Hi, we want a delivery robot for restaurants that carries dishes from the kitchen to the tables, so waiters spend less of the shift walking. Staff load it, pick a table on it, and it drives there alone, tells the guests it has arrived, notices when the dishes are gone and comes back. Plan on 2,000 a year and a build cost under 2,500 euros. We assemble, wire, weld and test ourselves. Around us are moulders, thermoformers, foundries, sheet-metal and machine shops, tube benders, extruders, rubber and foam converters, paint shops and board assemblers.

It needs three levels with 10 kg on each. Two must take 300 mm plates and the third a 240 mm plate, with dishes up to 120 mm high. Speed is 1 m/s. It works in 700 mm aisles and has to turn round in them, on tiles and carpet, over 4 mm door strips and up ramps of 5 degrees. It has to stay put on a ramp with the power off, and staff must be able to push it aside when it's switched off. Keep it under 1.35 m tall so people see over it, and under 65 kg empty so two people can lift it. Our chargers are for 48 V packs. One charge has to last a 12 hour day; allow 48 W as the average draw.

Guests, children and bags will be in the way. It should see them first, and if it does touch a shin, 30 N at the front must be enough to trip a stop. Staff need an emergency stop within reach. We can't lay anything in the floor. Soup will get spilled: a quarter of a litre on the lowest level must be caught and wiped out without tools, and splashes mustn't reach the electronics. It should look friendly, with no cables showing.

**Design reasoning**

## What a shift in the dining room asks

The robot is specified at 52 kg. I size the drive for 55, so 85 kg with 30 kg of food. On a 5 degree ramp that pulls back with 85 × 9.81 × sin 5° = 73 N. Starting at 0.5 m/s² adds 43 N and rolling at 2 % adds 17 N, so the wheels must push with about 132 N. The day takes 48 W × 12 h = 576 Wh.

## Turning inside a 700 mm aisle

A steered nose wheel with a fixed axle near the tail is simple. With the axle 165 mm behind the middle, though, the face 288 mm ahead would sweep a circle of over 900 mm. Two driven wheels on the centre line turn the robot about its own middle. Its farthest corner, on the head, then sweeps about 590 mm.

The drive wheels are 165 mm across on a 380 mm track. Casters carry the front and tail.

## Keeping grip as the load changes

Rigid wheels between four casters hang free over a dip. Sprung wheels follow the floor, but springs that press with the 350 N wanted when loaded would leave the casters under 200 N of the empty robot's 540 N.

So the chassis stands on its front casters and on two rockers. Each rocker shares its load between a drive wheel 75 mm ahead of its pivot and a tail caster behind it. Driving forward, 294 N of food adds 294 × 140/215 × 110/185 = 114 N to the drive wheels. I estimate about 239 N on them empty and 353 N loaded, so 132 N of thrust needs a friction of 0.37. Rubber buffers end the swing at −4 and +5 degrees, and oil dampers steady it.

The rockers are milled 6061 aluminium, 28 mm thick, on 14 mm stainless pins in plain bushes.

## Drive and brakes

Geared motors would need a second bearing set and room between wheel and battery. Hub motors need neither. Two at 8 N m give 16 / 0.0825 = 194 N against 132 N. 1 m/s is 116 rpm, and they are rated for 200.

Each wheel carries about 176 N, 28 mm outside its clamp. That is 4.9 N m, or about 14 MPa in the hollow, flatted 17 mm shaft. Two 6003 bearings carry the rotor.

A spring-applied 4 N m brake in each hub holds 8 / 0.0825 = 97 N against the ramp's 73 N. A hold-to-run button releases both, and is fed ahead of the main switch.

## Three levels inside a loop

One rear mast could carry the shelves, but nothing would stop a dish sliding off the front under braking. A loop with a front and a rear column does that, holds each shelf at both ends and hides the leads. Both sides stay open for loading.

The levels stand at 570, 728 and 942 mm, with at least 144 mm of free height. The upper two have 344 mm between their rims and the lowest 277 mm.

Four 20 mm square steel tubes, bent out round the bottom level, are welded to a foot plate and a top bridge. Each upper shelf lies on a 3 mm aluminium plate. 100 N in the middle of its 310 mm span gives 7.8 N m / 489 mm³ = 16 MPa and about 1.2 mm of sag.

The bottom tray lifts off a tub with a 0.3 litre sump. The tub's screws sit on towers 24 mm above its floor.

At the open sides the tray overhangs the tub by 12 mm, and soup would run off outside. Its rim is therefore 16 mm high, which leaves 144 − 16 = 128 mm for dishes to pass over it. The towers bear the tray only to 104 mm from the middle, so a small heavy item at its side could tip it. Feet near its edge stand 0.3 mm over the tub and bear it out to 124 mm.

## Seeing people, then feeling them

A lidar at head height would look over chairs and bags. Mine looks through an 18 mm slot between base and cone, about 250 mm up, with more than 180 degrees ahead. A depth camera, three ultrasonic rangers and an upward camera for ceiling tags add to it, so the floor stays untouched. Time-of-flight chips behind dark windows see whether a dish has gone.

The rubber-faced bumper spans 32 to 68 mm above the floor. The base widens above it, so the ribbed front panel is a second bumper. Both move 6 mm onto switches.

## Plates below, mouldings outside

A moulding tool of, say, 30,000 euros spread over three years is 5 euros a robot. That suits the shells, whose bosses, laps and lips would have to be glued onto thermoformed skins. They are ABS, mostly 3 mm thick, drafted along the pull. Bumper carrier, light ring and slot guard get slotted screw holes for shrinkage. Light rings are polycarbonate; lenses and eyes are acrylic.

A die-cast chassis would need a large tool for a shape that a laser cuts without one. Chassis, deck and waist are therefore flat S235 plates on turned hexagon posts, and brackets are cut and bent. Pins and bumper guides are turned, and pivot blocks sawn and drilled. Mats and gaskets are die cut; the bumper strip and sensor hoods are moulded EPDM.

Motors, casters, dampers, pack, driver, computer, lidar, rangers, cameras and screen are bought.

## Power and leads

The 48 V, 17.5 Ah pack lies low between the wheels. Its 65 standing 18650 cells of 3.5 Ah fit a case of 130 × 200 × 80 mm, and charge in about 6 hours at 3 A. Braking from rated speed and torque can return 335 W. An 8.2 ohm resistor takes 57.8² / 8.2 = 407 W and is screwed under the steel deck.

The stop button has two contacts. One makes the driver slow the wheels and set the brakes; the other drops the power relays 1.1 s later, without software.

Motor leads leave through the hollow shafts with slack for the rockers. The upper leads are tied to the uprights and plug in at the waist.

## Building it and getting back in

The chassis gets posts, skirt, bumper, rockers, casters and wheels first, then pack, driver and power board. Deck and waist follow with their units fitted. Drum, light ring, slot guard and cone close the base. The welded frame, liners, shells, tub and shelves come last.

For service, four bezel screws free both drum halves, which opens the fuses and driver. Two thumb screws free the pack, which comes out rearward.

## Check against the brief

- **Plates and dish height:** met; 344 and 277 mm between rims, at least 144 mm high, and 128 mm over the tray's rim.
- **Payload:** met on the upper shelves with 10 kg in the middle, 16 MPa against a yield of about 190; their sag with it at a side edge, and the bottom tray's sag, are to be tested. A small heavy item at the tray's side can't tip it: the rim keeps anything wider than about 35 mm at a side, or 60 mm at an end, centred over the feet. A push of about 15 N down on an end of the rim, or 30 N on a side, by estimate, still lifts the empty tray, so dishes must go in over the rim without resting on it. This stays open until a hand-opened catch holds the tray.
- **Speed:** met, at 116 of 200 rpm.
- **Aisle:** met; about 590 mm to turn.
- **Ramp:** thrust and brake torque met, 194 N against 132 and 97 N against 73. Starting uphill loaded, which unloads the front casters, is to be tested. They lift if the centre of mass lies over about 270 × 215 / 116 = 500 mm above the pivots. Its height has to be worked out, and with it the grip facing downhill; a gentler start or the nose ballast must keep them down.
- **Door strips and carpet:** to be tested, above all on wet tile.
- **Height:** met; 1,200 mm, with the screen's edge about 3 mm higher.
- **Mass:** met; 52 kg specified, nearer 55 by my estimate, before ballast.
- **12 hours at 48 V:** met when new, with 756 Wh after the tenth below. A 576 Wh pack would last the day only when new, and 9.6 hours at 80 % capacity. The 840 Wh pack then still gives 672 Wh. Less a tenth, which I allow for the brake release, that is 605 Wh against 576, too close to rest on a guess. An aged pack's yield has to be measured, and a bigger pack fitted if it falls short. Whether your chargers give its 54.6 V is still to be asked.
- **Pushing it aside when off:** met while the pack has charge, at about 17 N loaded. Missed once its protection has cut off; then it takes 97 N, low down, against the brakes. To put that off, the power board drops all other loads at 42 V and saves the rest of the charge for the release. The brakes still need a hand release that works without power.
- **30 N touch:** to be tested; I expect about 15 N at the bumper and 25 N at the panel. Missed at the head, which has no switch.
- **Emergency stop:** met, on the rear column at 1,016 mm.
- **Spills:** met on the level, where a quarter of a litre stands about 4 mm deep inside the tray's 16 mm rim. On the 5 degree ramp the tray holds a wedge of about 180 × 210 × 16 / 2 mm³ = 0.3 litres, to be tested with a plate standing in it. Braking tilts the soup about 6 degrees more, for which the rim has to be worked out. The sump holds 0.3 litres when level, about 0.2 on the ramp. Splashes are to be tested.
- **Cables:** met; none shows outside.
- **Seeing people first:** not shown; the sensors' blind spots have to be mapped.
- **Table choice, arrival call and return:** screen, speakers and dish sensors are drawn; their software isn't shown, and must be tested.
- **Build cost:** not costed; parts, tools and hours must be priced against 2,500 euros. Untooled plates, hub motors and springless suspension serve it.

At 1 m/s and 1 m/s² the robot needs 500 mm to stop, so 6 mm of bumper is only a last resort. The controller must therefore lower the speed with the clear distance ahead: 1 m/s from 800 mm on, and 0.5 m/s at 275 mm. Both leave 0.3 s for its reaction, of which one turn of the lidar can take 0.1 s. Nothing senses obstacles behind, so the controller must bar reversing.

Two more weak spots need a change. The head leads the rubber by 26 mm and has no switch. It must yield onto one, like the front panel; how it slides on the front shell has to be worked out. A backward push on the head of about 36 N, by estimate, lifts the front casters until the buffers catch the body after 4 degrees. Low ballast at the nose must resist a leaning child; how much has to be worked out, within the 65 kg.

## Not ready for the dining room

The model that follows has no head switch, nose ballast, tray catch or hand release for the brakes yet. All four hold up release.

design.py (build123d, millimetres) builds the pieces and their assembly, and ends with product, the parts list, where each made piece names the folder of its shop programs. Its other words: bodies: what moves as one, the first standing still; joins: how the copies of a body hold; joints: a tree, each at 0 in the pose drawn; holds_by: the pair that keeps a setting, or hand, or load; stops: copies that meet at the end of a range; loops: pins that close a linkage; followers: pushed along until they touch; rolls: how it runs on the floor; springs: their two ends; order: each copy with the way it comes from, and how far; show: about six seconds of the product at work; comes_out: pulls right out; along: threaded on before the wire is fixed; carries: the load of its use; yearly: how many are made in a year; spec: the ratings, loads, sizes and flows of such a product; drives: what moves each axis; tools: tool points with their payload; harnesses: wires and cables with their ends, holds and runs, cut to length. Part 1 of 4:

FILE: design.py
"""Three-level restaurant delivery robot. Its face looks toward -y."""
import functools
import math

from build123d import *


# ---- Shells
WALL = 3
SEAM = 0.5
LOOP_SEAM, LAP, LAP_PLAY = 1, 3, 0.2  # the skins on the welded frame meet in half laps
BOND = 0.1  # glue line
ROOT_R, THIN_ROOT_R = WALL / 2, 1  # inside corners between full walls, and between thinner ones
SHRINK_SLOT = 2  # the length by which a slot lets a wide moulding be larger or smaller than its steel plate
FAR = 400  # reaches beyond the body

# ---- Loop: a barrel with both sides scooped away and a window through it
HEIGHT = 1200
WAIST_Z = 487
CAP_Z = 1050
TUB_END_Y = 122
# Profiles are chains of tangent arcs, from the top down: start, heading, first straight, (radius, clockwise turn) ..., last straight
BARREL = ((0, HEIGHT), 0, 40, ((785, 7), (110, 48), (140, 26), (1100, 9), (3000, 5), (300, 19), (220, 30)), 0)
SCOOP = ((112.5, HEIGHT + 20), -89.4, 620, ((390, -8), (45, -42), (75, -20)), 120)
WINDOW_TOP = 1178
RIM_Y = 210
RIM_R = 7
SCOOP_DRAFT = 0.7
WINDOW = ((0, WINDOW_TOP), 0, 0, ((800, 6), (115, 54), (190, 25), (1850, 11), (305, 20), (65, 34), (125, 30)), 0)

# ---- Head
EYE_Z = 1055
POD_Y = -288
POD_FACE = (130, 64, 17)  # width, height, corner
POD_ROOT = (166, 140, 34)
POD_ROOT_Y, POD_ROOT_Z = -215, 1039
VISOR = (118, 52, 13)
VISOR_T = 2
EYE = (30, 32, 7)
EYE_X = 26
EYE_LINES, EYE_LINE_PITCH, EYE_LINE_DEPTH = 8, 3.4, 0.5
CHIN_HOLES_X, CHIN_HOLES_Z, CHIN_HOLE_D = (-28, 0, 28), 1009, 7
SCREEN_AT, SCREEN_TILT = (0, 194, 1159), 45
SCREEN_POD = (192, 128, 18)

# ---- Load levels
TRAY_Z = 570
SHELF_Z = (728, 942)
SHELF, SHELF_T = (177, 193, 110), 14  # half width, half length, corner radius
TRAY, TRAY_T = (142, 146, 90), 8
TRAY_RISE, TRAY_RIM = 16, 3  # its rim keeps spilled soup in on a ramp: height over the level, thickness
SHELF_RIM, MAT_WELL, MAT_T = 4.5, 2.5, 2
SLOT_Z = tuple(z + 28 for z in (TRAY_Z, *SHELF_Z))
SLOT, SLOT_T = (126, 9, 2), 1

# ---- Base
CONE_FOOT_Z, COLLAR_Z = 258, 440
CONE = ((159, 500), -82, 0, ((285, -15), (6000, -1), (280, 19)), 0)
SKIRT_Z, DRUM_Z = 84, 232
DRUM = ((70, 232, 140), (125, 241, 192), (180, 247, 230), (DRUM_Z, 250, 250))  # z, half width, corner radius
DRUM_EDGE_R = 7
PANEL_Z, PANEL_END, PANEL_END_GAP, PANEL_CORNER_R = (93, 194), (91, 170), 8, 6  # the ends are hollowed round the side caps: y, radius
RIB_Z, RIB = (116, 177), (15, 11)  # half depth, half height
RIB_PATH = ((0, -3), (12, -3), (24, -3), (36, -3), (45, -3), (53, -4), (60, -9.3), (66, -17))  # angle, height over the drum; the ends fade out under their caps
RIB_CAP, RIB_CAP_H, RIB_CAP_T, RIB_CAP_ANGLE = (52, 23, 11), 9, 1.5, 60  # half of a rounded pad
RIB_ROOT_END_Y = -115  # the rounds at the ribs' roots end under the caps
LENS_X, LENS_Z = (124, 194), (85, 100)
SIDE_Z = 148
SIDE_CAP_R, SIDE_RING_R, SIDE_BEZEL_R = 48, 58, 72
RANGER_Z, RANGER_ANGLES, RANGER_PITCH = 212, (-37, 0, 37), 24
DEPTH_Z = 462
DEPTH_WINDOWS = ((-46, (50, 25, 6, 12)), (0, (27, 27, 6, 6)), (46, (50, 25, 12, 6)))  # x; width, height, and the corners toward -x and +x
HATCH_Z, HATCH = 358, (82, 86, 34)
DIMPLE_Z, DIMPLE = HATCH_Z + 27, (18, 9, 4.4)
BUMPER_Z, BUMPER_HALF, BUMPER_CORNER, STRIP_T = (32, 68), 238, 165, 8
BUMPER_LEAD = 16  # its bow stands ahead of the base's, so that the rubber leads the drum and the panel's ribs
STRIP_END_Y, BUMPER_END_Y, BUMPER_TIP_R, BUMPER_TIP_LAND_Z = 94, 114, 40, 56
SKIRT_FRONT_SCREW_X = 88


def corners(x, y, about=(0, 0)):
    return [(about[0] + i * x, about[1] + j * y) for j in HANDS for i in HANDS]


def pair(x, y):
    return [(-x, y), (x, y)]


def polar(r, angle):
    """x, y at an angle from straight ahead."""
    return r * math.sin(math.radians(angle)), -r * math.cos(math.radians(angle))


HANDS = (-1, 1)
UP, DOWN, AHEAD, BACK = (0, 0, 1), (0, 0, -1), (0, -1, 0), (0, 1, 0)
ON = (Align.CENTER, Align.CENTER, Align.MIN)
UNDER = (Align.CENTER, Align.CENTER, Align.MAX)
PITCH = {2: 0.4, 3: 0.5, 4: 0.7, 5: 0.8, 6: 1, 8: 1.25}
TAP_DRILL = {2: 1.6, 3: 2.5, 4: 3.3, 5: 4.2, 6: 5, 8: 6.8}
CLEAR = {2: 2.4, 3: 3.4, 4: 4.5, 5: 5.5, 6: 6.6, 8: 9}
BOSS_D, PILOT_D = 6.4, 2.3  # for 2.9 mm thread-forming screws
INSERT_D, INSERT_L, SMALL_INSERT_D = 5.5, 6, 4.5  # M4 and M3 heat-set inserts, over the knurl
INSERT_GRIP = 0.5
INSERT_HOLE_D, SMALL_INSERT_HOLE_D = INSERT_D - INSERT_GRIP, SMALL_INSERT_D - INSERT_GRIP
SETTING = 3  # the length by which a slot lets a bracket be set

# ---- Chassis
CHASSIS_Z, CHASSIS_T, CHASSIS = 75, 6, (452, 452, 190)
FLOOR_Z = CHASSIS_Z + CHASSIS_T
FRONT_CASTERS, TAIL_CASTERS, CASTER_BOLTS = pair(108, -160), pair(115, 165), corners(19, 19)
FRONT_CASTER, TAIL_CASTER = (37.5, 22, 96), (25, 20, 65)  # wheel radius, wheel width, overall height
CASTER_TRAIL, CASTER_PLATE, CASTER_PLATE_T, CASTER_HOLE_D = 20, 52, 4, 76
MOUNT_Z, MOUNT_T, MOUNT_EDGE = FRONT_CASTER[2], 6, 9.5  # the front casters reach up through the chassis to their mounts
MOUNT_FEET = [(78, -195), (153, -147), (96, -114)]
MOUNT_SCREWS = [(hand * x, y) for hand in HANDS for x, y in MOUNT_FEET]
POSTS, POST_AF, POST_THREAD = corners(100, 80), 19, 20
DECK_T, DECK_R = 4, 240
DECK_TOP = DRUM_Z - WALL
DECK_Z = DECK_TOP - DECK_T
WAIST_T, WAIST_R, WAIST_HOLE_D = 6, 158, 40
WAIST_TOP = COLLAR_Z - WALL
WAIST_PLATE_Z = WAIST_TOP - WAIST_T
SKIRT, SKIRT_FRONT_Z, SKIRT_REAR_Z = (234.5, 234.5, 154), 70, 50
SKIRT_SCREWS, EDGE_THREAD = corners(193, 125) + [(0, -219), (0, 219)], 10

# ---- Drive and suspension
WHEEL_R, WHEEL_W, WHEEL_X = 82.5, 46, 190
RIM_OF_HUB, AIR_GAP_R = 68, 56
SHAFT_D, SHAFT_AF, SHAFT_END_X = 17, 14, 130
HUB_BEARINGS = (-20, 9)  # 6003: 17 x 35 x 10
# The chassis stands on its front casters and on two rockers. Each rocker shares its load between a drive wheel and a tail caster, so the grip grows with the payload
ROCKER_X, ROCKER_T, ROCKER_Y, ROCKER_Z = 148, 28, (-53, 128), (46, TAIL_CASTER[2])
ROCKER_SWING = (-4, 5)  # degrees: the wheel drops 5 and rises 6
PIVOT_Y, PIVOT_Z, PIVOT_D, PIVOT_BOSS_R = 75, 42, 14, 14
BUSH_D, BUSH_L, BUSH_FLANGE = 16, 12, (22, 1)  # ISO 3547 flanged bush
BLOCK_T, BLOCK_L, BLOCK_H, BLOCK_THREAD = 25, 70, 45, 16
BLOCK_X = ROCKER_X - ROCKER_T / 2 - BUSH_FLANGE[1] - BLOCK_T / 2
BLOCKS, BLOCK_SCREWS, BLOCK_DOWELS, DOWEL_DEPTH = pair(BLOCK_X, PIVOT_Y), [(0, -14), (0, 14)], [(0, -28), (0, 28)], 6
CLIP_D, CLIP_T, CLIP_GROOVE = 23, 1.3, (12, 1.4)  # DIN 6799
PIN_HEAD, PIN_SEAT_D, PIN_JOURNAL_D, PIN_CHAMFER = (18, 3), PIVOT_D + 0.05, PIVOT_D - 0.04, 0.5
PIN_GROOVE_AT = BLOCK_T + ROCKER_T + 2 * BUSH_FLANGE[1] + 0.1
PIN_SEAT_L, PIN_L = BLOCK_T - 1, PIN_GROOVE_AT + 3.5
SHOE_Z, SHOE_T, SHOE_Y, SHOE_SCREW_Y = ROCKER_Z[1], 6, (90, 116, 135), (100, 120)  # the shoe's front end, and where it turns inward on each edge
SHOE_NOTCH = (86, 167, 112)  # in the chassis: from x, to x, from y
BUFFER_Y, BUFFER_H, CAP_NOSE_T = -42, 3, 8
CLAMP_GAP, CLAMP_SCREW, CLAMP_L, CLAMP_H = 0.5, 16, 48, 25  # the cap's screws are tightened to 9 N m
CLAMP_THREAD, M5_THREAD = 16.5, 12
DAMPER_FOOT_Z, DAMPER_L, DAMPER_TRAVEL, EYE_W = 100, 114, 7, 12
DAMPER_X = ROCKER_X - ROCKER_T / 2 - EYE_W / 2
HANGER_T, HANGER_L, HANGER_H, HANGER_SCREW = 20, 36, 25, 11
HANGER_X = DAMPER_X + EYE_W / 2 + HANGER_T / 2

# ---- Bumper works
BUMPER_TRAVEL, BUMPER_PLATE_T = 6, 3
BUMPER_PLATE_Z = BUMPER_Z[1] - WALL - BUMPER_PLATE_T
BUMPER_PLATE_INSET = WALL + ROOT_R + SEAM  # its edge clears the round in the carrier
GUIDES, GUIDE_D = corners(182, 108), 8
STOP_SCREWS, STOP_SHOULDER = pair(30, -208), 16
NOSE_SCREWS, TIP_SCREWS = pair(45, -222) + pair(188, -146), pair(204, 100)
CARRIER_SCREWS = NOSE_SCREWS + TIP_SCREWS
STRIKER_Y, BRACKET_Y, BRACKET_W, BUMP_Z = -172, -150, 84, 49
BUMP_SPRING_X, BUMP_SWITCH_X, SPRING_PIN = 32, 11, (6, 32)
BRACKET_SCREWS = pair(32, -132)
SHEET_T = 2
BUMP_SPRING_L, BUMP_SWITCH_HOLE_D = BRACKET_Y - STRIKER_Y, 10.3
STRIKER_LINE = ((STRIKER_Y - 14, BUMPER_PLATE_Z + 1.5), (STRIKER_Y - 1.5, BUMPER_PLATE_Z + 1.5), (STRIKER_Y - 1.5, BUMP_Z - 9))
BRACKET_LINE = ((BRACKET_Y + 1, BUMP_Z - 10), (BRACKET_Y + 1, CHASSIS_Z - 1), (BRACKET_Y + 27, CHASSIS_Z - 1))
BUMP_GROMMET, SMALL_GROMMET_D = (36, -113), 14
CASTER_SWEEP_D = 103  # at the height of the bumper plate

# ---- Electrics
PACK, PACK_PAD_T, PAD_SQUEEZE = (130, 200, 80), 2, 0.5
PACK_Z = FLOOR_Z + SHEET_T + PACK_PAD_T
STRAP_W, STRAP_SCREWS = 50, [(0, -115), (0, 115)]
STRAP_H = PACK[2] + 2 * PACK_PAD_T - PAD_SQUEEZE
STRAP_LINE = ((-124, 1), (-101.5, 1), (-101.5, STRAP_H + 1), (101.5, STRAP_H + 1), (101.5, 1), (124, 1))
CRADLE_LINE = ((-66.5, 30), (-66.5, 1), (66.5, 1), (66.5, 30))
DRIVER, DRIVER_AT, DRIVER_EARS = (112, 76, 32), (0, -166), corners(62, 22)
COMPUTER, COMPUTER_AT, COMPUTER_EARS = (136, 100, 42), (0, 90), corners(74, 36)
SPEAKER, SPEAKER_X, SPEAKER_EARS = (34, 72, 32), 180, [(0, -42), (0, 42)]
LIDAR_Y, LIDAR_Z, LIDAR_W, LIDAR_SCREWS = -172, 208, 56, corners(20, 20)
LIDAR_LINE = ((-56, DECK_Z - LIDAR_Z - 1), (-34, DECK_Z - LIDAR_Z - 1), (-34, -1), (34, -1), (34, DECK_Z - LIDAR_Z - 1), (56, DECK_Z - LIDAR_Z - 1))
LIDAR_EARS = corners(48, 18)
LIDAR_BASE, LIDAR_GAP = (LIDAR_W, LIDAR_W, 6), 1.5
LIDAR_SEAL_T, LIDAR_SEAL_W, LIDAR_SEAL_GRIP = 1.5, 5, 0.3
RANGER_R, RANGER_SCREW, RANGER_EAR_T = 230, 25, 3
RANGER_SCREWS = [tuple(Vector(x, -RANGER_R).rotate(Axis.Z, angle))[:2] for angle in RANGER_ANGLES for x in (-RANGER_SCREW, RANGER_SCREW)]
DEPTH_CAMERA, DEPTH_Y, DEPTH_SCREW = (120, 24, 28), -128, 24
COUPLER_X, COUPLER_D, COUPLER_SCREWS = 65, 24, [(-9.5, -12), (9.5, 12)]  # D-series panel cut-out
SWITCH_Y, PANEL_HOLE_D = 180, 22.3  # IEC 60947-5-1 panel hole
SWITCH_T = 4
SWITCH_LINE = ((SWITCH_Y - 32, DECK_TOP + SWITCH_T / 2), (SWITCH_Y - SWITCH_T / 2, DECK_TOP + SWITCH_T / 2), (SWITCH_Y - SWITCH_T / 2, HATCH_Z + 22))
SWITCH_SCREWS, MAGNET_X = pair(24, SWITCH_Y - 23), 23
CHARGE_Z, CHARGE_Y, CHARGE_SCREW = 122, 235.5, 12
STOP_Z, RELEASE_Z, STOP_Y = 1016, 860, 245
CAMERA_SCREWS, CAMERA_W, SKY_GLASS_D = pair(26, 0), 40, 64
BLISTER_R, BLISTER_DEPTH = 200, 11
RESISTOR, RESISTOR_AT, RESISTOR_EARS = (76, 30, 15), (80, 144), pair(44, 0)  # under the deck, which takes its heat
DECK_GROMMETS, GROMMET_D = pair(105, -112) + [(-70, 168)], 36
UNDER_TIES, DRIVE_TIES, SUPPLY_TIES, STRIP_TIES = pair(176, -62), [(40, 25), (40, -80)], [(-126, 115), (-126, -28)], [(126, 30), (126, -28)]
LIDAR_TIE, SPEAKER_TIE = (72, -100), (100, 30)
DECK_TIES = UNDER_TIES + DRIVE_TIES + SUPPLY_TIES + STRIP_TIES + [LIDAR_TIE, SPEAKER_TIE]
SPACER_L, BOARD_T = 10, 1.6
POWER_BOARD, POWER_AT, POWER_HOLES, FUSE_SUPPORT = (170, 76), (0, 168), corners(80, 33), (-27, -16)
CONTROL_BOARD, CONTROL_AT, CONTROL_HOLES = (120, 70), (0, -85), corners(55, 30)
WAIST_BOARD, WAIST_HOLES = (84, 84), corners(37, 37)
EYE_BOARD, EYE_HOLES, EYE_BOARD_Y = (88, 40), [(0, -13), (0, 13)], POD_Y + 13
DISH_BOARD, DISH_HOLES, DISH_STAND = (76, 20), pair(12, 0), 12
DISH_EYES, DISH_EYE, DISH_CHIP_H = pair(27, 0), (17, 6.6, 1), 1.8
HOOD, HOOD_L, HOOD_FIN_T = (21.5, 11.5, 3), 5.5, 1.2
RING_BOARD_R, RING_HOLES, RING_PLUG_UP = 54, pair(28, 0), 40
CUP_X, CUP_T, GATE_FLAT = 220, 2, 0.5

# ---- Fixings of the base's shells
DRUM_SCREWS, LUG_T, LUG_Z = pair(70, -215) + pair(172, -156), 2.3, DECK_TOP + 1.35
LUG_SHOULDER = (5.5, 2.5)  # DIN 923 M4
PANEL_POST_X, PANEL_POST_D = 110, 6
BEZEL_SCREW_Y, BEZEL_SCREW_Z, BEZEL_SINK_D = 50, 97, 6.8
LIGHT_R, LIGHT_TOP, LIGHT_WALL = (210, 244), 240, 3
LIGHT_CREST, LIGHT_FALL, ROOF_T, KERB_H = 11, 2, 2, 3  # its top sheds drips outward
GUARD_R, GUARD_Y, GUARD_TOP, GUARD_T, GUARD_BRIM_R = 209.5, -135.5, 264, 2, 237
STRIP_Z = DECK_TOP + 3
LIGHT_SCREW_R, LIGHT_ANGLES = 200, (-145, -55, 55, 145)
LIGHT_SCREWS = [polar(LIGHT_SCREW_R, angle) for angle in LIGHT_ANGLES]
LIGHT_ARCS, LIGHT_GAP_ANGLE = (102, 50), 116
GATE_ANGLE, GATE_HOLE_D, TWIN_GATE_HOLE_D = 130, 7, 10  # the gate marks under both hoops stand free in holes of the deck
LIGHT_GATES = [polar(LIGHT_R[0] + 1.4, angle) for angle in (0, GATE_ANGLE, -GATE_ANGLE)]
GUARD_GATES = [(0, GUARD_Y + GUARD_T / 2), *(polar(GUARD_R - GUARD_T / 2, hand * GATE_ANGLE) for hand in HANDS)]
CONE_BORE_R = 143
CONE_SCREWS = [polar(149, angle) for angle in (-150, -70, 70, 150)]
COLLAR_SCREW_R, COLLAR_ANGLES = 164, (-135, -55, 55, 135)
COLLAR_LIP_R, COLLAR_LIP_H = (154, 156.5), 6

# ---- Upper frame
FOOT_T, FOOT_R, FOOT_HALF_L = 5, 141, 113
FOOT_TOP = WAIST_TOP + FOOT_T
FOOT_SCREWS, FOOT_DOWELS = corners(78, 102) + pair(128, 0), [(-125, -35), (125, 35)]
TUBE, TUBE_WALL, UPRIGHT_HOLE_D, PILLAR_THREAD = 20, 2, 5.5, 12
UPRIGHT_X, UPRIGHT_Y, UPRIGHT_TOP = 50, 218, 1040
CRANK_Z, CRANK_R, CRANK_ANGLE, CRANK_L, KNEE_R = 685, 180, 50, 45, 60
SHELL_BOSS_Y = UPRIGHT_Y + TUBE / 2
SOCKET_PLAY, TAB_L, TAB_HOLE_D = 0.3, 6, 7.2  # tubes and pillars stand in the foot plate, and the rungs' tabs in the tubes
CARRIER, CARRIER_T = (326, 372, 138), 3
CARRIER_DROP = MAT_WELL + WALL + CARRIER_T
TONGUE_T, TONGUE_Y, SHELF_SCREW = 5, (155, 226), (25, 172)
RUNG_W, RUNG_Z, RUNG_H, RUNG_SCREW_X = 2 * UPRIGHT_X - TUBE, 562, 16, 25
RUNG_Y = UPRIGHT_Y - CRANK_R + math.sqrt(CRANK_R ** 2 - (CRANK_Z - RUNG_Z) ** 2)
TONGUE_Z, TONGUE_SLOT = tuple(z - CARRIER_DROP - TONGUE_T / 2 for z in SHELF_Z), (RUNG_W + 3, TONGUE_T + 2, 0.5)
TAB_HOLES = [(RUNG_Y, RUNG_Z), *((UPRIGHT_Y, z) for z in TONGUE_Z)]
LINER_SCREW_Z, INSERT_REACH = tuple(z - 7 for z in SHELF_Z), 7
# Rows of screws through liner and frame into a shell: x, z, the frame's inner and outer face, the screw's length
SHELL_ROWS = [(RUNG_SCREW_X, RUNG_Z, RUNG_Y - TONGUE_T / 2, RUNG_Y + TONGUE_T / 2, 16),
              *((UPRIGHT_X, z, SHELL_BOSS_Y - TUBE, SHELL_BOSS_Y, length) for z, length in zip(LINER_SCREW_Z, (35, 30)))]
SHELL_SEATS = [(x, -outer, z) for across, height, _, outer, _ in SHELL_ROWS for x, z in pair(across, height)]
FLANGE_Z = (600, 1043)
PILLARS, PILLAR_D, PILLAR_TOP = corners(96, 45), 12, 558
TOWER_D, TOWER_TOP, TRAY_FEET = 17, PILLAR_TOP + WALL, corners(35, 108) + corners(105, 85) + pair(120, 0)
SUMP, SUMP_DEPTH, SUMP_R, TUB_RIB_X = (168, 130, 20), 16, 2, (-74, 0, 74)  # holds 0.3 litres
GASKET_T, GASKET_SQUEEZE, GASKET_W = 3, 1, 9
GASKET_TURN, GASKET_TAIL = 16, 10  # it follows the tub's bends through this angle, and then runs straight
GASKET_X = (130, 128.8, 125.6)  # its edge in the middle, where the bends begin, and at the ends
LEDGE = WALL + GASKET_T - GASKET_SQUEEZE  # under the tub's face
BRIDGE_Z, BRIDGE_R, PRONG = 1183, 138, (14.8, 20)
BRIDGE_Y = UPRIGHT_Y - TUBE / 2 + TUBE_WALL + SHEET_T / 2
BRIDGE_LINE = ((-BRIDGE_Y, UPRIGHT_TOP - PRONG[1]), (-BRIDGE_Y, BRIDGE_Z + 1), (BRIDGE_Y, BRIDGE_Z + 1), (BRIDGE_Y, UPRIGHT_TOP - PRONG[1]))
CAP_SCREWS, CAP_SEAT_Z = corners(48, 58), 1179.5
POD_SCREWS, POD_SEAT_Y, POD_CORE_L = pair(50, 1040), -237.5, 25
SCREEN_GLASS, SCREEN_BODY, SCREEN_HOLE = (178, 114, 11), (162, 96, 6), (172, 110, 14)
KNEE_L = CRANK_Z - (CRANK_R + KNEE_R) * math.sin(math.radians(CRANK_ANGLE)) - CRANK_L * math.cos(math.radians(CRANK_ANGLE)) - WAIST_TOP

# ---- Sockets of the bought units: kind, mouth, way out and way of the row, on the unit
SOCKET = {"USB-A": (16.4, 8.4, 12), "USB-C": (12.4, 6.9, 6.5), "RJ45": (13.9, 13.4, 13), "barrel": (9.9, 9.9, 9.5), "pluggable 5.08 2": (10.6, 15.4, 8), "pluggable 5.08 3": (15.7, 15.4, 8),
          "JST XH 2": (7.7, 6.1, 5), "JST XH 4": (12.7, 6.1, 5), "JST XH 10": (27.7, 6.1, 5), "JST PH 2": (6.2, 4.9, 4.5), "JST PH 4": (10.2, 4.9, 4.5), "JST GH 4": (6.6, 4.6, 3)}
CONTACTS = {"USB-A": (11, 1.8, 0.2), "USB-C": (6.7, 0.7, 0.2), "RJ45": (8, 1, 0.2), "barrel": (2, 2, 0.9)}  # the tongue, comb or pin in a socket
ACROSS = (1, 0, 0)
PORTS = {
    "Servo driver": {"supply": ("pluggable 5.08 2", (14, 24, DRIVER[2]), UP, ACROSS), "can": ("JST XH 4", (-40, -26, DRIVER[2]), UP, ACROSS), "release": ("JST XH 2", (-10, 24, DRIVER[2]), UP, ACROSS),
                     **{f"motor {k}": ("pluggable 5.08 3", (hand * 42, 24, DRIVER[2]), UP, ACROSS) for k, hand in enumerate(HANDS, 1)},
                     **{f"encoder {k}": ("JST XH 10", (hand * 39, -4, DRIVER[2]), UP, ACROSS) for k, hand in enumerate(HANDS, 1)}},
    "Navigation computer": {**{name: (kind, (x, -COMPUTER[1] / 2, 22), AHEAD, ACROSS) for name, kind, x in (("lan", "RJ45", -52), ("control", "USB-A", -26), ("depth", "USB-A", 0), ("ceiling", "USB-A", 26), ("lidar", "USB-A", 52))},
                            "supply": ("barrel", (-COMPUTER[0] / 2, 20, 24), (-1, 0, 0), BACK), "sound": ("JST PH 4", (COMPUTER[0] / 2, -22, 24), ACROSS, BACK)},
    "Lidar": {"usb": ("USB-C", (LIDAR_W / 2, 10, 26), ACROSS, BACK)},
    "Ranger": {"io": ("JST PH 4", (0, 8, -14), BACK, ACROSS)},
    "Depth camera": {"usb": ("USB-C", (0, 0, 0), DOWN, ACROSS)},
    "Ceiling camera": {"usb": ("JST GH 4", (0, -CAMERA_W / 2, 4.5), AHEAD, ACROSS)},
    "USB coupler": {"top": ("USB-A", (0, 0, 2), UP, BACK), "under": ("USB-A", (0, 0, -30), DOWN, BACK)},
    "LAN coupler": {"top": ("RJ45", (0, 0, 2), UP, ACROSS), "under": ("RJ45", (0, 0, -30), DOWN, ACROSS)},
    "Touch screen": {"supply": ("JST PH 2", (-12, -15, -15.5), AHEAD, ACROSS), "lan": ("JST PH 4", (24, -15, -15.5), AHEAD, ACROSS)},
}

# ---- Nets of the boards' plugs, from pin 1 on
LOGIC_PINS = ("+12V", "GND", "STOP", "RELAY", "PRECHARGE", "GAUGE", "DRIVE_V", "CHARGING")
USB_PINS = ("VBUS", "USB_DM", "USB_DP", "GND")
RANGER_PINS = {k: ("+5V", f"TRIG{k}", f"ECHO{k}", "GND") for k in (1, 2, 3)}
DISH_PINS = {k: ("+3V3", "GND", f"SEEN{k}") for k in (1, 2, 3)}
SIDE_PINS, STRIP_PINS, CAN_PINS = ("+12V", "SIDE"), ("+12V", "RING"), ("CANH", "CANL", "GND", "HALT")
STOP_PINS, SCREEN_PINS, EYE_PINS = ("+12V", "STOP", "+12V", "HALT"), ("SCREEN", "GND"), ("+12V", "GND", "EYES", "BEEP")
BUTTON_PINS, RELEASE_PINS = ("RELEASE_FEED", "RELEASE"), ("RELEASE", "GND")
RESISTOR_PINS = ("DRIVE_F", "DUMP", "COIL_FEED", "COIL")
TRUNK_PINS = (*EYE_PINS, "+3V3", "STOP", "HALT", "DISH1", "DISH2", "DISH3", "GND")
# A loom's plug carries its branches one after another
RIGHT_LOOM = {"ranger 1": RANGER_PINS[1], "side": SIDE_PINS, "can": CAN_PINS, "bump 3": ("BUMP3", "GND")}
LEFT_LOOM = {"ranger 2": RANGER_PINS[2], "ranger 3": RANGER_PINS[3], "side": SIDE_PINS, **{f"bump {k}": (f"BUMP{k}", "GND") for k in (1, 2, 4)}}
STRIP_LOOM = {"front": STRIP_PINS, "rear": STRIP_PINS}
REAR_LOOM = {**{f"dish {k}": pins for k, pins in DISH_PINS.items()}, "stop": STOP_PINS, "screen": SCREEN_PINS}


# ======== Outer bodies, from which the shells are cut. "inset" moves a body's skin inward.

def front(y, z=0, x=0):
    """The plane at y that faces the front: x across, z up."""
    return Plane((x, y, z), x_dir=(1, 0, 0), z_dir=(0, -1, 0))


def side(x, y=0, z=0):
    """The plane at x that faces +x: y across, z up."""
    return Plane((x, y, z), x_dir=(0, 1, 0), z_dir=(1, 0, 0))


def level(z):
    return Plane.XY.offset(z)


def block(x=(-FAR, FAR), y=(-FAR, FAR), z=(-FAR, HEIGHT + FAR)):
    return Solid.make_box(x[1] - x[0], y[1] - y[0], z[1] - z[0], Plane((x[0], y[0], z[0])))


def rod(at, along, d, length, draft=0):
    """A round boss or hole that starts at a point, and grows by its draft."""
    plane = Plane(at, z_dir=along)
    return Solid.make_cone(d / 2, d / 2 + length * math.tan(math.radians(draft)), length, plane) if draft else Solid.make_cylinder(d / 2, length, plane)


def pilot(at, along, depth):
    """A cored hole for a thread-forming screw."""
    return rod(at, along, PILOT_D, depth, -0.55)


def pad(plane, size, depth, grow=0, draft=0):
    """A rounded rectangle (width, height, corner) drawn out from a plane."""
    with BuildPart() as body:
        with BuildSketch(plane):
            RectangleRounded(size[0] + 2 * grow, size[1] + 2 * grow, size[2] + grow)
        extrude(amount=depth, taper=draft)
    return body.part


def shrink_slots(centres, d, fixed=(0, 0), mode=Mode.ADD):
    """Screw slots in the sketch being drawn; they point at the place toward which the moulding shrinks."""
    for x, y in centres:
        with Locations((x, y)):
            SlotCenterToCenter(SHRINK_SLOT, d, math.degrees(math.atan2(y - fixed[1], x - fixed[0])), mode=mode)


def edges_at(body, z):
    return body.edges().filter_by(lambda edge: all(abs((edge @ t).Z - z) < 0.01 for t in (0, 0.5, 1)))


def profile(chain, inset=0):
    """The edges of a chain of tangent arcs, moved to its right."""
    start, heading, first, bends, last = chain
    way = Vector(1, 0).rotate(Axis.Z, heading)
    at, edges = Vector(start) + way.rotate(Axis.Z, -90) * inset, []
    for size, turn in ((first, 0), *bends, (last, 0)):
        if turn:
            centre = at + way.rotate(Axis.Z, -90) * (math.copysign(size, turn) - inset)
            edges.append(Edge.make_three_point_arc(*(centre + (at - centre).rotate(Axis.Z, -turn * part) for part in (0, 0.5, 1))))
        elif size:
            edges.append(Edge.make_line(at, at + way * size))
        at, way = edges[-1] @ 1 if edges else at, way.rotate(Axis.Z, -turn)
    return edges


def oval_edges(a, b, corner, inset=0):
    """Ten arcs, clockwise from -x round the rear: a flat one on each side, halved at -x and +x, and a tight one at each corner."""
    sin, cos = math.sin(math.pi / 8), math.cos(math.pi / 8)
    mean, spread = (a + b - 2 * corner * (cos - sin)) / (1 - cos + sin) / 2, (b - a) / (sin + cos - 1) / 2
    half = ((mean + spread, 22.5), (corner, 45), (mean - spread, 45), (corner, 45), (mean + spread, 22.5))
    return profile(((-a, 0), 90, 0, half * 2, 0), inset)


def oval(size, z=0, inset=0):
    return Wire(oval_edges(*size, inset)).translate((0, 0, z))


def turned(edges):
    """The solid that a profile (radius, z) sweeps about the upright axis."""
    top, foot = edges[0] @ 0, edges[-1] @ 1
    with BuildPart() as body:
        with BuildSketch(Plane.YZ):
            with BuildLine():
                add(edges)
                Polyline(foot, (0, foot.Y), *([(0, top.Y)] if top.X > 1 else []), top)
            make_face()
        revolve(axis=Axis.Z)
    return body.part


@functools.cache
def barrel(inset=0):
    return turned(profile(BARREL, inset))


@functools.cache
def scoops(inset=0, draft=SCOOP_DRAFT):
    """What is taken off both sides of the barrel; it closes in toward the front by the draft."""
    edges, lean = profile(SCOOP, inset), math.tan(math.radians(draft))
    top, foot = edges[0] @ 0, edges[-1] @ 1
    with BuildPart() as body:
        with BuildSketch(Plane((0, -RIM_Y, 0), x_dir=(1, -lean, 0), z_dir=(-lean, -1, -lean)).offset(100)):
            with BuildLine():
                add(edges)
                Polyline(top, (FAR, top.Y), (FAR, foot.Y), foot)
            make_face()
        extrude(amount=-2 * (RIM_Y + 100))
        mirror(about=Plane.YZ)
    return body.part


@functools.cache
def loop(inset=0, draft=SCOOP_DRAFT):
    with BuildPart() as body:
        add(barrel(inset))
        add(scoops(inset, draft), mode=Mode.SUBTRACT)
        crown, flanks = (set(body.faces().filter_by(lambda face: (face.geom_type in (GeomType.PLANE, GeomType.CYLINDER)) == flat).edges()) for flat in (False, True))
        fillet([edge for edge in body.edges() if edge in crown & flanks and abs((edge @ 0.5).X) > 100], RIM_R - inset)
    return body.part


@functools.cache
def window(grow=0):
    edges = profile(WINDOW, -grow)
    with BuildPart() as body:
        with BuildSketch(Plane.YZ):
            with BuildLine():
                add(edges)
                Line(edges[-1] @ 1, (0, (edges[-1] @ 1).Y))
                mirror(about=Plane.YZ)
            make_face()
        extrude(amount=2 * FAR, dir=(1, 0, 0))
    return body.part.translate((-FAR, 0, 0))


@functools.cache
def liner_at(z):
    """Where the rear liner's face lies at a height, and how far it leans back, in degrees."""
    edge, low, high = Wire(profile(WINDOW)), 0, 1
    for _ in range(30):
        t = (low + high) / 2
        low, high = (t, high) if (edge @ t).Y > z else (low, t)
    return (edge @ t).X, math.degrees(math.atan2(-(edge % t).X, -(edge % t).Y))


def tub_floor():
    """Where the window's flat floor ends: y, z."""
    return profile(WINDOW)[-1] @ 1


def tub_seat(grow=0):
    """The room that shells and liners leave for the tub and its gasket."""
    return window(LEDGE + grow) & block(y=(-TUB_END_Y - SEAM - grow, TUB_END_Y + SEAM + grow), z=(WAIST_Z, TRAY_Z))


def lap(plane, inset, length, draft=SCOOP_DRAFT):
    """The loop's section at a seam, drawn straight on across it."""
    with BuildPart() as body:
        extrude(section(loop(inset, draft), plane, mode=Mode.PRIVATE), length, dir=plane.z_dir)
    return body.part


@functools.cache
def pod(inset=0):
    with BuildPart() as body:
        for y, z, (width, height, corner) in ((POD_Y, EYE_Z, POD_FACE), (POD_ROOT_Y, POD_ROOT_Z, POD_ROOT)):
            with BuildSketch(front(y, z + inset / 10)):
                RectangleRounded(width - 2 * inset, height - 2.2 * inset, corner - inset)
        loft()
        if inset:
            split(bisect_by=front(POD_Y + VISOR_T + inset * 2 / 3), keep=Keep.BOTTOM)
        else:
            fillet(body.faces().sort_by(Axis.Y)[0].edges(), 5)
    return body.part


SCREEN = Plane(SCREEN_AT, x_dir=(-1, 0, 0), z_dir=Vector(0, 0, 1).rotate(Axis.X, -SCREEN_TILT))


@functools.cache
def screen_pod(inset=0):
    with BuildPart() as body:
        for depth in (inset, 40):
            grow = depth / 8 - inset
            with BuildSketch(SCREEN.offset(-depth)):
                RectangleRounded(SCREEN_POD[0] + 2 * grow, SCREEN_POD[1] + 2 * grow, SCREEN_POD[2] + grow)
        loft()
        fillet(body.faces().sort_by(Axis(SCREEN.origin, SCREEN.z_dir))[-1].edges(), 4 - inset)
    return body.part


@functools.cache
def cone(inset=0):
    return turned(profile(CONE, inset)).rotate(Axis.Z, 75)


@functools.cache
def drum(inset=0):
    with BuildPart() as body:
        outlines = [oval((half, half, corner), min(z, DRUM_Z - inset), inset).rotate(Axis.Z, -90) for z, half, corner in DRUM]
        loft([Face(Wire([Edge.make_spline([line @ (k / 24) for k in range(24)], periodic=True, parameters=list(range(25)))])) for line in outlines])
        if 0 <= inset <= WALL:
            fillet(body.faces().sort_by(Axis.Z)[-1].edges(), DRUM_EDGE_R - inset)
    return body.part


def meets(solid, start, way):
    """Where a line from inside a body comes out through its skin."""
    return max((point for point, _ in solid.find_intersection_points(Axis(start, way))), key=lambda point: point.dot(Vector(way)))


@functools.cache
def rib_path(z):
    right = [meets(drum(), (0, 0, z), (*polar(1, angle), 0)) + Vector(polar(height, angle)) for angle, height in RIB_PATH]
    return Edge.make_spline([Vector(-p.X, p.Y, z) for p in right[:0:-1]] + right)


@functools.cache
def rib(z, inset=0):
    """A bead across the front panel."""
    path = rib_path(z)
    return Solid.make_loft([Wire.make_ellipse(RIB[0] - inset, RIB[1] - inset, Plane(path @ (k / 30), x_dir=Vector(0, 0, 1).cross(path % (k / 30)), z_dir=path % (k / 30))) for k in range(31)])


def panel_ends(grow=0):
    return rod((-FAR, PANEL_END[1] - PANEL_END[0], SIDE_Z), (1, 0, 0), 2 * (PANEL_END[1] + grow), 2 * FAR)


def panel_outline(inset=0):
    with BuildPart() as outline:
        with BuildSketch(Plane.YZ) as flank:
            with Locations((0, sum(PANEL_Z) / 2)):
                Rectangle(FAR, PANEL_Z[1] - PANEL_Z[0] - 2 * inset, align=(Align.MAX, Align.CENTER))
            with Locations((PANEL_END[1] - PANEL_END[0], SIDE_Z)):
                Circle(PANEL_END[1] + inset, mode=Mode.SUBTRACT)
            fillet(flank.vertices().sort_by(Axis.X)[-2:], PANEL_CORNER_R - inset)
        extrude(amount=FAR, both=True)
    return outline.part


def lens_outline(hand, grow=0):
    return pad(front(0, sum(LENS_Z) / 2, hand * sum(LENS_X) / 2), (LENS_X[1] - LENS_X[0], LENS_Z[1] - LENS_Z[0], 3), FAR, grow)


@functools.cache
def recess(grow=0):
    """The hollow in the drum into which the front panel gives way; the corner lenses stay on islands."""
    with BuildPart() as hollow:
        with BuildSketch(front(-65)):
            with Locations((0, sum(PANEL_Z) / 2)):
                Rectangle(2 * FAR, PANEL_Z[1] - PANEL_Z[0] + 1.6 + 2 * grow)
            with Locations(pair(sum(LENS_X) / 2, LENS_Z[1] + 2.2 - grow)):
                RectangleRounded(LENS_X[1] - LENS_X[0] + 4.4 - 2 * grow, 40, 6 - grow, align=(Align.CENTER, Align.MAX), mode=Mode.SUBTRACT)
        extrude(amount=200, taper=-0.6)
        add([panel_ends(-grow).translate((0, PANEL_END_GAP, 0)), drum(WALL + 0.3 + grow).translate((0, BUMPER_TRAVEL, 0))], mode=Mode.SUBTRACT)
    return hollow.part


@functools.cache
def screen_opening():
    """The hole in the arch cap that the screen's body passes; its sides are upright, along the mould's pull."""
    spots = pad(SCREEN, SCREEN_HOLE, 1).faces().sort_by(SortBy.AREA)[-1].outer_wire().positions([k / 40 for k in range(40)])
    rim = [meets(barrel(WALL / 2), spot - SCREEN.z_dir * 60, SCREEN.z_dir) for spot in spots]
    return Solid.extrude(Face(Wire([Edge.make_spline([Vector(p.X, p.Y, CAP_Z + 20) for p in rim], periodic=True)])), (0, 0, 200))


def bumper_path(end):
    """The line that the bumper follows: round the front of the base, then straight back."""
    with BuildLine() as path:
        Line((-BUMPER_HALF, end), (-BUMPER_HALF, -BUMPER_LEAD))
        add([edge.translate((0, -BUMPER_LEAD)) for edge in oval_edges(BUMPER_HALF, BUMPER_HALF, BUMPER_CORNER)[5:]])
        Line((BUMPER_HALF, -BUMPER_LEAD), (BUMPER_HALF, end))
    return path.wire()


def oval_body(size, *rows):
    """A loft through ovals: each row is (z, inset)."""
    return Solid.make_loft([oval(size, z, inset) for z, inset in rows], ruled=True)


def blister(inset=0):
    """The swelling under the arch that holds the ceiling camera."""
    return Solid.make_sphere(BLISTER_R - inset, side(0, 0, WINDOW_TOP - BLISTER_DEPTH + BLISTER_R)).rotate(Axis((0, 0, WINDOW_TOP - BLISTER_DEPTH + BLISTER_R), (1, 0, 0)), 90)


def folded(points, t, width, radius=None):
    """Sheet of thickness t, bent square along a middle line (y, z); the inner radius is t unless given."""
    line = [Vector(p) for p in points]
    ways = [(b - a).normalized() for a, b in zip(line, line[1:])]
    shifts = [way.rotate(Axis.Z, 90) * (t / 2) for way in (ways[0], *(a + b for a, b in zip(ways, ways[1:])), ways[-1])]
    with BuildPart() as sheet:
        with BuildSketch(Plane.YZ) as section:
            with BuildLine():
                Polyline([p - s for p, s in zip(line, shifts)] + [p + s for p, s in zip(line, shifts)][::-1], close=True)
            make_face()
            for point, shift, a, b in zip(line[1:], shifts[1:], ways, ways[1:]):
                inward = shift * a.cross(b).Z
                fillet(section.vertices().sort_by_distance(point + inward)[0], radius or t)
                fillet(section.vertices().sort_by_distance(point - inward)[0], (radius or t) + t)
        extrude(amount=width / 2, both=True)
    return sheet.part


def tapped(at, along, d, depth):
    """A blind tapped hole: the thread, three pitches of core hole, and the drill's point."""
    core, deep = TAP_DRILL[d] / 2, depth + 3 * PITCH[d]
    with BuildPart() as hole:
        with BuildSketch(Plane.XZ):
            Polygon((0, 0), (d / 2, 0), (d / 2, depth), (core, depth), (core, deep), (0, deep + 0.6 * core), align=None)
        revolve(axis=Axis.Z)
    return hole.part.moved(Plane(at, z_dir=along).location)


# ======== Loop shells

REBATE, TONGUE = (WALL - LAP_PLAY) / 2, (WALL + LAP_PLAY) / 2  # under the skin


@functools.cache
def column_shell():
    """What the front and the rear shell share, lying at the front."""
    with BuildPart() as shell:
        add(loop())
        add(block(y=(-FAR, -LOOP_SEAM / 2), z=(WAIST_Z + LOOP_SEAM, CAP_Z - LOOP_SEAM)), mode=Mode.INTERSECT)
        add(window(), mode=Mode.SUBTRACT)
        add(tub_seat(), mode=Mode.SUBTRACT)  # the tub's edge lies on the rim
        add(loop(WALL), mode=Mode.SUBTRACT)
        add(loop(REBATE) & block(z=(CAP_Z - LOOP_SEAM - LAP, CAP_Z)), mode=Mode.SUBTRACT)  # rebate for the cap's tongue
        add([rod(seat, AHEAD, 9.5, 50, 1) & barrel(WALL / 2) for seat in SHELL_SEATS])  # cored insert bosses
        add([rod(seat, AHEAD, INSERT_HOLE_D, INSERT_L + 2.5) for seat in SHELL_SEATS] + [rod(seat, AHEAD, INSERT_HOLE_D - 0.2, 36, -0.6) for seat in SHELL_SEATS[:2]], mode=Mode.SUBTRACT)
    return shell.part


def make_front_shell():
    with BuildPart() as shell:
        add(column_shell())
        for edge in shell.faces().filter_by(Plane.XZ).group_by(Axis.Y)[-1]:  # tongues that enter the rear shell
            add(Solid.extrude(edge, (0, LOOP_SEAM + LAP - SEAM, 0)) & lap(Plane((0, -LOOP_SEAM / 2, 0), z_dir=BACK), TONGUE, LOOP_SEAM + LAP))
        for x, z in POD_SCREWS:  # seats of the head's bosses
            add(rod((x, POD_SEAT_Y + 4, z), AHEAD, 11, 9, 1) & barrel(WALL / 4))
            add([rod((x, POD_SEAT_Y, z), AHEAD, BOSS_D + 0.6, 5, 1), rod((x, POD_SEAT_Y + 6, z), AHEAD, CLEAR[3], 9)], mode=Mode.SUBTRACT)
        add(pad(front(-UPRIGHT_Y, CAP_Z), (70, 56, 8), 50, draft=-1), mode=Mode.SUBTRACT)  # way for the eye lead
    return shell.part


def make_rear_shell():
    with BuildPart() as shell:
        add(column_shell() - lap(front(0), REBATE, LOOP_SEAM / 2 + LAP), rotation=(0, 0, 180))  # rebate for the front shell's tongues
        for z in (STOP_Z, RELEASE_Z):  # seats of the stop button and the brake release
            add(rod((0, STOP_Y - 4, z), BACK, 38, 10, 1) & barrel(WALL / 4).rotate(Axis.Z, 180))
            add([rod((0, STOP_Y, z), BACK, 32, 6, 2), rod((0, STOP_Y - 6, z), BACK, PANEL_HOLE_D, 9)], mode=Mode.SUBTRACT)
    return shell.part


def make_arch_cap():
    with BuildPart() as cap:
        add(loop(0, 0))
        add(block(z=(CAP_Z, HEIGHT + 10)), mode=Mode.INTERSECT)
        add(window(), mode=Mode.SUBTRACT)
        add(loop(WALL, 0), mode=Mode.SUBTRACT)
        for edge in cap.faces().filter_by(Plane.XY).group_by(Axis.Z)[0]:  # tongues that enter the shells
            add(Solid.extrude(edge, (0, 0, -LAP)) & lap(Plane((0, 0, CAP_Z), z_dir=DOWN), TONGUE, LAP + SEAM, 0))
        seats = [(x, y, BRIDGE_Z + SHEET_T) for x, y in CAP_SCREWS]
        add([rod(seat, UP, 9.5, 13, 1) for seat in seats])  # insert bosses
        add([rod(seat, UP, INSERT_HOLE_D, INSERT_L + 4) for seat in seats], mode=Mode.SUBTRACT)
        add(screen_opening(), mode=Mode.SUBTRACT)
        add(pad(SCREEN, SCREEN_HOLE, -60, -0.3), mode=Mode.SUBTRACT)  # a land blunts the opening's edge where the skin is steep
        add([rod((0, 0, HEIGHT - 1.2), UP, SKY_GLASS_D + 0.4, 3), rod((0, 0, HEIGHT - 6), UP, SKY_GLASS_D - 10, 6)], mode=Mode.SUBTRACT)  # ceiling camera's window
    return cap.part


def liner_band(low, high, draft):
    """A length of the window's lining, between the shells' rims."""
    with BuildPart() as band:
        add(window(WALL))
        add(block(x=(-200, 200), z=(low, high)), mode=Mode.INTERSECT)
        add(window(), mode=Mode.SUBTRACT)
        add(scoops(WALL + SEAM, draft), mode=Mode.SUBTRACT)
    return band.part


@functools.cache
def make_front_liner():
    with BuildPart() as liner:
        add(liner_band(WAIST_Z, CAP_Z - LOOP_SEAM, SCOOP_DRAFT))
        add(tub_seat(WALL - 0.5) - [scoops(WALL + SEAM), window(WALL / 2)])  # its foot steps down under the tub
        add([tub_seat(), block(y=(GASKET_W + 2 - TUB_END_Y, FAR))], mode=Mode.SUBTRACT)
        with BuildPart():  # return flanges behind the shell's rims
            add(scoops(WALL + SEAM + 1.6, -SCOOP_DRAFT) & block(y=(-FAR, 0), z=FLANGE_Z))
            add(barrel(WALL + 1.2), mode=Mode.INTERSECT)
            add([scoops(WALL + SEAM), window(WALL / 2)], mode=Mode.SUBTRACT)
        for across, height, inner, outer, length in SHELL_ROWS:  # screw wells behind the tray and the shelves
            for x, z in pair(across, height):
                add(rod((x, -inner, z), BACK, 12.5, 40, 1) - window(WALL / 2))
                add([rod((x, length - outer - INSERT_REACH, z), BACK, 8.4, 30, 1), rod((x, -outer, z), BACK, CLEAR[4] + 0.5, length)], mode=Mode.SUBTRACT)
        add([pad(front(-TONGUE_Y[0], z), TONGUE_SLOT, 60) for z in TONGUE_Z], mode=Mode.SUBTRACT)
    return liner.part


def slot_plane(z):
    """The floor of a dish sensor's window in the rear liner."""
    y, lean = liner_at(z)
    return Plane((0, y, z), x_dir=(1, 0, 0), z_dir=Vector(AHEAD).rotate(Axis.X, -lean)).offset(-SLOT_T)


def make_rear_liner():
    with BuildPart() as liner:
        add(make_front_liner(), rotation=(0, 0, 180))
        for z in SLOT_Z:
            y = liner_at(z)[0]
            with BuildSketch(slot_plane(z)):
                RectangleRounded(SLOT[0] + 0.6, SLOT[1] + 1, SLOT[2])
            extrude(amount=4, dir=AHEAD, mode=Mode.SUBTRACT)
            seats = [front(y + DISH_STAND - HOOD_L, z, x) for x, _ in DISH_EYES]  # frames for the sensors' hoods
            add([pad(seat, HOOD, DISH_STAND, draft=-1) - window(2) for seat in seats])
            add([pad(seat, DISH_EYE, DISH_STAND, draft=0.6) for seat in seats], mode=Mode.SUBTRACT)
            for x, _ in DISH_HOLES:  # bosses of the sensor board
                add(rod((x, y + DISH_STAND, z), AHEAD, BOSS_D, DISH_STAND, 1) - window(2))
                add(pilot((x, y + DISH_STAND, z), AHEAD, 8.6), mode=Mode.SUBTRACT)
    return liner.part


def make_sensor_hood():
    """Built on the board's face. Its fin lies on the chip and against the window, so that no light passes straight from laser to receiver."""
    with BuildPart() as hood:
        add(pad(level(0), HOOD, HOOD_L, draft=1))
        add(pad(level(0), DISH_EYE, HOOD_L, 0.4, -1), mode=Mode.SUBTRACT)
        add(pad(level(DISH_CHIP_H), (DISH_EYE[0] + 2, HOOD_FIN_T, 0.2), HOOD_L - DISH_CHIP_H, draft=0.6))
        add(pad(level(DISH_CHIP_H), (DISH_EYE[0] - 0.2, HOOD_FIN_T, 0.2), DISH_STAND - SLOT_T - DISH_CHIP_H, draft=0.6))
    return hood.part


def make_seam_sealant():
    """One bead down both seams between a liner and its shell, and across the tub's end. It lies at the front."""
    with BuildPart() as bead:
        add([window(WALL), tub_seat(WALL - 0.5)])
        add(block(x=(-200, 200), y=(-FAR, GASKET_W + 2 - TUB_END_Y), z=(WAIST_Z, CAP_Z - LOOP_SEAM - LAP)), mode=Mode.INTERSECT)
        add([window(), tub_seat()], mode=Mode.SUBTRACT)
        add(scoops(WALL + SEAM), mode=Mode.INTERSECT)
        add(tub_seat() & block(x=(-200, 200), y=(-FAR, -TUB_END_Y)) - window())
        add(scoops(WALL), mode=Mode.SUBTRACT)
    return bead.part


def make_tongue_sealant():
    with BuildPart() as bead:
        add(pad(level(0), TONGUE_SLOT, -2))
        Box(RUNG_W, TONGUE_T, 4, mode=Mode.SUBTRACT)
    return bead.part


def make_arch_liner():
    with BuildPart() as liner:
        add(liner_band(CAP_Z, HEIGHT, 0))
        add(blister() & window(WALL / 2))
        add(blister(WALL), mode=Mode.SUBTRACT)
        for x, y in CAP_SCREWS:  # screw wells
            add(rod((x, y, BRIDGE_Z), DOWN, 12.5, 5, 1))
            add([rod((x, y, CAP_SEAT_Z), DOWN, 8.4, 6, 1), rod((x, y, BRIDGE_Z), DOWN, CLEAR[4], 6)], mode=Mode.SUBTRACT)
    return liner.part


def sump(grow=0):
    return pad(level(tub_floor().Y - SUMP_DEPTH - grow), SUMP, SUMP_DEPTH + grow + 1, grow - 1, -3)

def make_tub():
    """A basin that lies on the shells' rims and the liners' feet; what overflows runs off outside."""
    floor = tub_floor().Y
    with BuildPart() as tub:
        add(window(WALL))
        add(block(y=(-TUB_END_Y, TUB_END_Y), z=(WAIST_Z, TRAY_Z)), mode=Mode.INTERSECT)
        add(tub_plan(0.3), mode=Mode.INTERSECT)
        add(sump(WALL))
        fillet(tub.faces().filter_by(Plane.XY).sort_by_distance((SUMP[0] / 2 + 20, 0, floor - WALL))[0].inner_wires()[0].edges(), ROOT_R)
        fillet(edges_at(tub, floor - SUMP_DEPTH - WALL), SUMP_R + WALL)
        add([pad(Plane((x, 0, floor - 12)), (1.5, 2 * (TUB_END_Y - GASKET_W - 5), 0.5), 20, draft=-0.6) for x in TUB_RIB_X])  # ribs
        add([window(), sump()], mode=Mode.SUBTRACT)
        fillet(tub.faces().filter_by(Plane.XY).sort_by_distance((0, 0, floor - SUMP_DEPTH))[0].edges(), SUMP_R)
        add([rod((x, y, TOWER_TOP), DOWN, TOWER_D, TOWER_TOP - floor + 1, 1) for x, y in PILLARS])  # hollow towers over the pillars keep the screws far above the brim
        fillet([edges_at(tub, floor).sort_by_distance((x, y, floor))[0] for x, y in PILLARS], THIN_ROOT_R)
        add([rod((x, y, PILLAR_TOP), DOWN, PILLAR_D + 1, 30, 1) for x, y in PILLARS], mode=Mode.SUBTRACT)
        with Locations([(x, y, TOWER_TOP) for x, y in PILLARS]):
            Hole(CLEAR[4] / 2)
    return tub.part


def tub_plan(grow=0):
    """The outline of the shells' rims, seen from above."""
    right = [(x + grow, y) for x, y in zip(GASKET_X, (0, tub_floor().X, TUB_END_Y + SEAM))]
    right = [(x, -y) for x, y in right[:0:-1]] + right
    return Solid.extrude(Face(Wire.make_polygon([(x, y, WAIST_Z) for x, y in right + [(-x, -y) for x, y in right]])), (0, 0, TRAY_Z - WAIST_Z))


def gasket_band(tail, grow=0):
    """The layer under the tub, with a straight of this length at each end."""
    (flat, floor, _), radius = tub_floor(), WINDOW[3][-1][0]
    top, foot = (profile(((0, floor), 0, flat, ((radius, -GASKET_TURN),), tail), depth) for depth in (WALL - grow, WALL + GASKET_T + grow))
    with BuildPart() as band:
        with BuildSketch(Plane.YZ):
            with BuildLine():
                add(top + foot)
                Line(top[-1] @ 1, foot[-1] @ 1)
                mirror(about=Plane.YZ)
            make_face()
        extrude(amount=FAR, both=True)
    return band.part


def make_tub_gasket():  # one of two halves, which butt at the tub's high ends
    with BuildPart() as gasket:
        add(gasket_band(GASKET_TAIL) & tub_plan())
        add(gasket_band(GASKET_TAIL - GASKET_W, 1) & tub_plan(-GASKET_W), mode=Mode.SUBTRACT)
        split(bisect_by=Plane.YZ)
    return gasket.part


def make_slot_window():
    with BuildPart() as pane:
        with BuildSketch():
            RectangleRounded(*SLOT)
        extrude(amount=SLOT_T)
    return pane.part


def make_sky_glass():
    with BuildPart() as pane:
        Cylinder(SKY_GLASS_D / 2, SLOT_T, align=ON)
    return pane.part


# ======== Head and screen

def make_head_pod():
    inside = POD_Y + VISOR_T + 1
    with BuildPart() as head:
        add(pod())
        add(barrel(-BOND), mode=Mode.SUBTRACT)
        add(barrel(-LOOP_SEAM) & block(z=(CAP_Z - LOOP_SEAM, HEIGHT)), mode=Mode.SUBTRACT)  # it stands clear of the cap
        add(pod(WALL), mode=Mode.SUBTRACT)
        add(pad(front(POD_Y + VISOR_T, EYE_Z), VISOR, 5, 0.2), mode=Mode.SUBTRACT)
        add([pad(front(POD_Y + 8, z, x), EYE, 10, -1.5) for x, z in pair(EYE_X, EYE_Z)], mode=Mode.SUBTRACT)
        add([rod((x, POD_ROOT_Y - 30, CHIN_HOLES_Z), AHEAD, CHIN_HOLE_D - 1, 50, 1) for x in CHIN_HOLES_X], mode=Mode.SUBTRACT)
        add(rod((0, POD_Y, EYE_Z), BACK, CLEAR[4], 6), mode=Mode.SUBTRACT)  # to push the visor out
        for seat in [(x, POD_SEAT_Y, z) for x, z in POD_SCREWS] + [(x, EYE_BOARD_Y, EYE_Z + z) for x, z in EYE_HOLES]:  # bosses
            add(rod(seat, AHEAD, BOSS_D - 0.4, seat[1] - inside, 0.6))
            add(pilot(seat, AHEAD, min(seat[1] - inside - 1, 20)), mode=Mode.SUBTRACT)
        add([rod((x, POD_Y + VISOR_T, z), BACK, 3.6, POD_CORE_L, -0.6) for x, z in POD_SCREWS], mode=Mode.SUBTRACT)  # cored from behind the visor
    return head.part


def make_visor():
    with BuildPart() as visor:
        with BuildSketch():
            RectangleRounded(*VISOR)
            with Locations(pair(EYE_X, 0)):
                RectangleRounded(*(size + 0.2 for size in EYE), mode=Mode.SUBTRACT)
        extrude(amount=VISOR_T)
    return visor.part


def make_eye_diffuser():
    with BuildPart() as pane:
        with BuildSketch():
            RectangleRounded(*EYE)
        extrude(amount=VISOR_T)
        with BuildSketch(side(0, 0, VISOR_T)):  # vee grooves part the eye into bars
            with GridLocations(EYE_LINE_PITCH, 0, EYE_LINES, 1):
                RegularPolygon(EYE_LINE_DEPTH, 4)
        extrude(amount=EYE[0], both=True, mode=Mode.SUBTRACT)
    return pane.part


def chin_plane():
    """The inside of the head, behind the middle sound hole."""
    chin = pod(WALL).faces().filter_by(lambda face: abs(face.center().X) < 1).sort_by(Axis.Z)[0]
    point, normal = chin.find_intersection_points(Axis((0, 0, CHIN_HOLES_Z), AHEAD))[0]
    return Plane(point, x_dir=(1, 0, 0), z_dir=-normal)


def make_chin_felt():
    with BuildPart() as felt:
        with BuildSketch():
            RectangleRounded(74, 20, 3)
        extrude(amount=1)
    return felt.part


def make_screen_housing():
    """Built about the middle of its face."""
    with BuildPart() as housing:
        add(SCREEN.to_local_coords(screen_pod()))
        add(SCREEN.to_local_coords(barrel(-BOND).rotate(Axis.Z, 180)), mode=Mode.SUBTRACT)
        add(SCREEN.to_local_coords(screen_pod(WALL)), mode=Mode.SUBTRACT)
        add([pad(level(-1.2), SCREEN_GLASS, 3, 0.3), pad(level(-8), SCREEN_BODY, 10, 0.5)], mode=Mode.SUBTRACT)  # 7 inch screen
    return housing.part


# ======== Shelves

def dish(size, depth, rise=0, rim=SHELF_RIM):
    """A rimmed oval deck with a skirt. Its level is at zero, and its rim may rise over that."""
    with BuildPart() as deck:
        add(oval_body(size, (-depth, 0), (rise, 0.4)))
        fillet(deck.faces().sort_by(Axis.Z)[-1].edges(), rim - 2)
        add(oval_body(size, (-MAT_WELL, rim + 0.3), (rise + 1, rim)), mode=Mode.SUBTRACT)
        add(oval_body(size, (-depth - 1, 2.5), (-MAT_WELL - WALL, 2.8)), mode=Mode.SUBTRACT)
    return deck.part


def tongue_notch(grow=0):
    return pad(level(grow - CARRIER_DROP), (RUNG_W + 3, FAR + 50, 1), -10, grow, -3)


def make_shelf():
    with BuildPart() as shelf:
        add(dish(SHELF, SHELF_T))
        fillet(edges_at(shelf, -MAT_WELL - WALL), ROOT_R)
        add(tongue_notch(), mode=Mode.SUBTRACT)
        for width, depth, taper in ((9, (9 - CLEAR[4]) / 2, 45), (CLEAR[4], WALL, 0)):  # countersunk slots
            with BuildSketch(level(-MAT_WELL)):
                with Locations(corners(*SHELF_SCREW)):
                    SlotCenterToCenter(SETTING, width, 90)
            extrude(amount=-depth, taper=taper, mode=Mode.SUBTRACT)
    return shelf.part


def make_bottom_tray():
    """A closed dish that sits on the tub's towers, and lifts off by hand for cleaning."""
    under = -MAT_WELL - WALL
    with BuildPart() as tray:
        add(dish(TRAY, TRAY_T, TRAY_RISE, TRAY_RIM))
        fillet(edges_at(tray, -MAT_WELL), ROOT_R)  # wipes clean; the mat ends short of it
        with BuildSketch(level(under)):  # ribs, and sockets for the towers
            with Locations([(0, y) for _, y in PILLARS[::2]]):
                Rectangle(2 * PILLARS[1][0], 1.9)
            with Locations(pair(TRAY_FEET[1][0], 0)):
                Rectangle(1.9, 2 * TRAY_FEET[3][1])
        extrude(amount=-8, taper=1)
        add([rod((x, y, under), DOWN, TOWER_D + 4.4, 9, -1) for x, y in PILLARS])
        add([rod((x, y, under), DOWN, TOWER_D - 3, 9, 1) + rod((x, y, TOWER_TOP - TRAY_Z), DOWN, TOWER_D + 0.8, 9, 1) for x, y in PILLARS], mode=Mode.SUBTRACT)
        add([rod((x, y, under), DOWN, 10, 30, -0.6) & window(-0.3).translate((0, 0, -TRAY_Z)) for x, y in TRAY_FEET])  # feet that keep a dish at its end or side from tipping it
        add([rod((x, y, under), DOWN, 6, 30, 0.6) for x, y in TRAY_FEET], mode=Mode.SUBTRACT)
    return tray.part
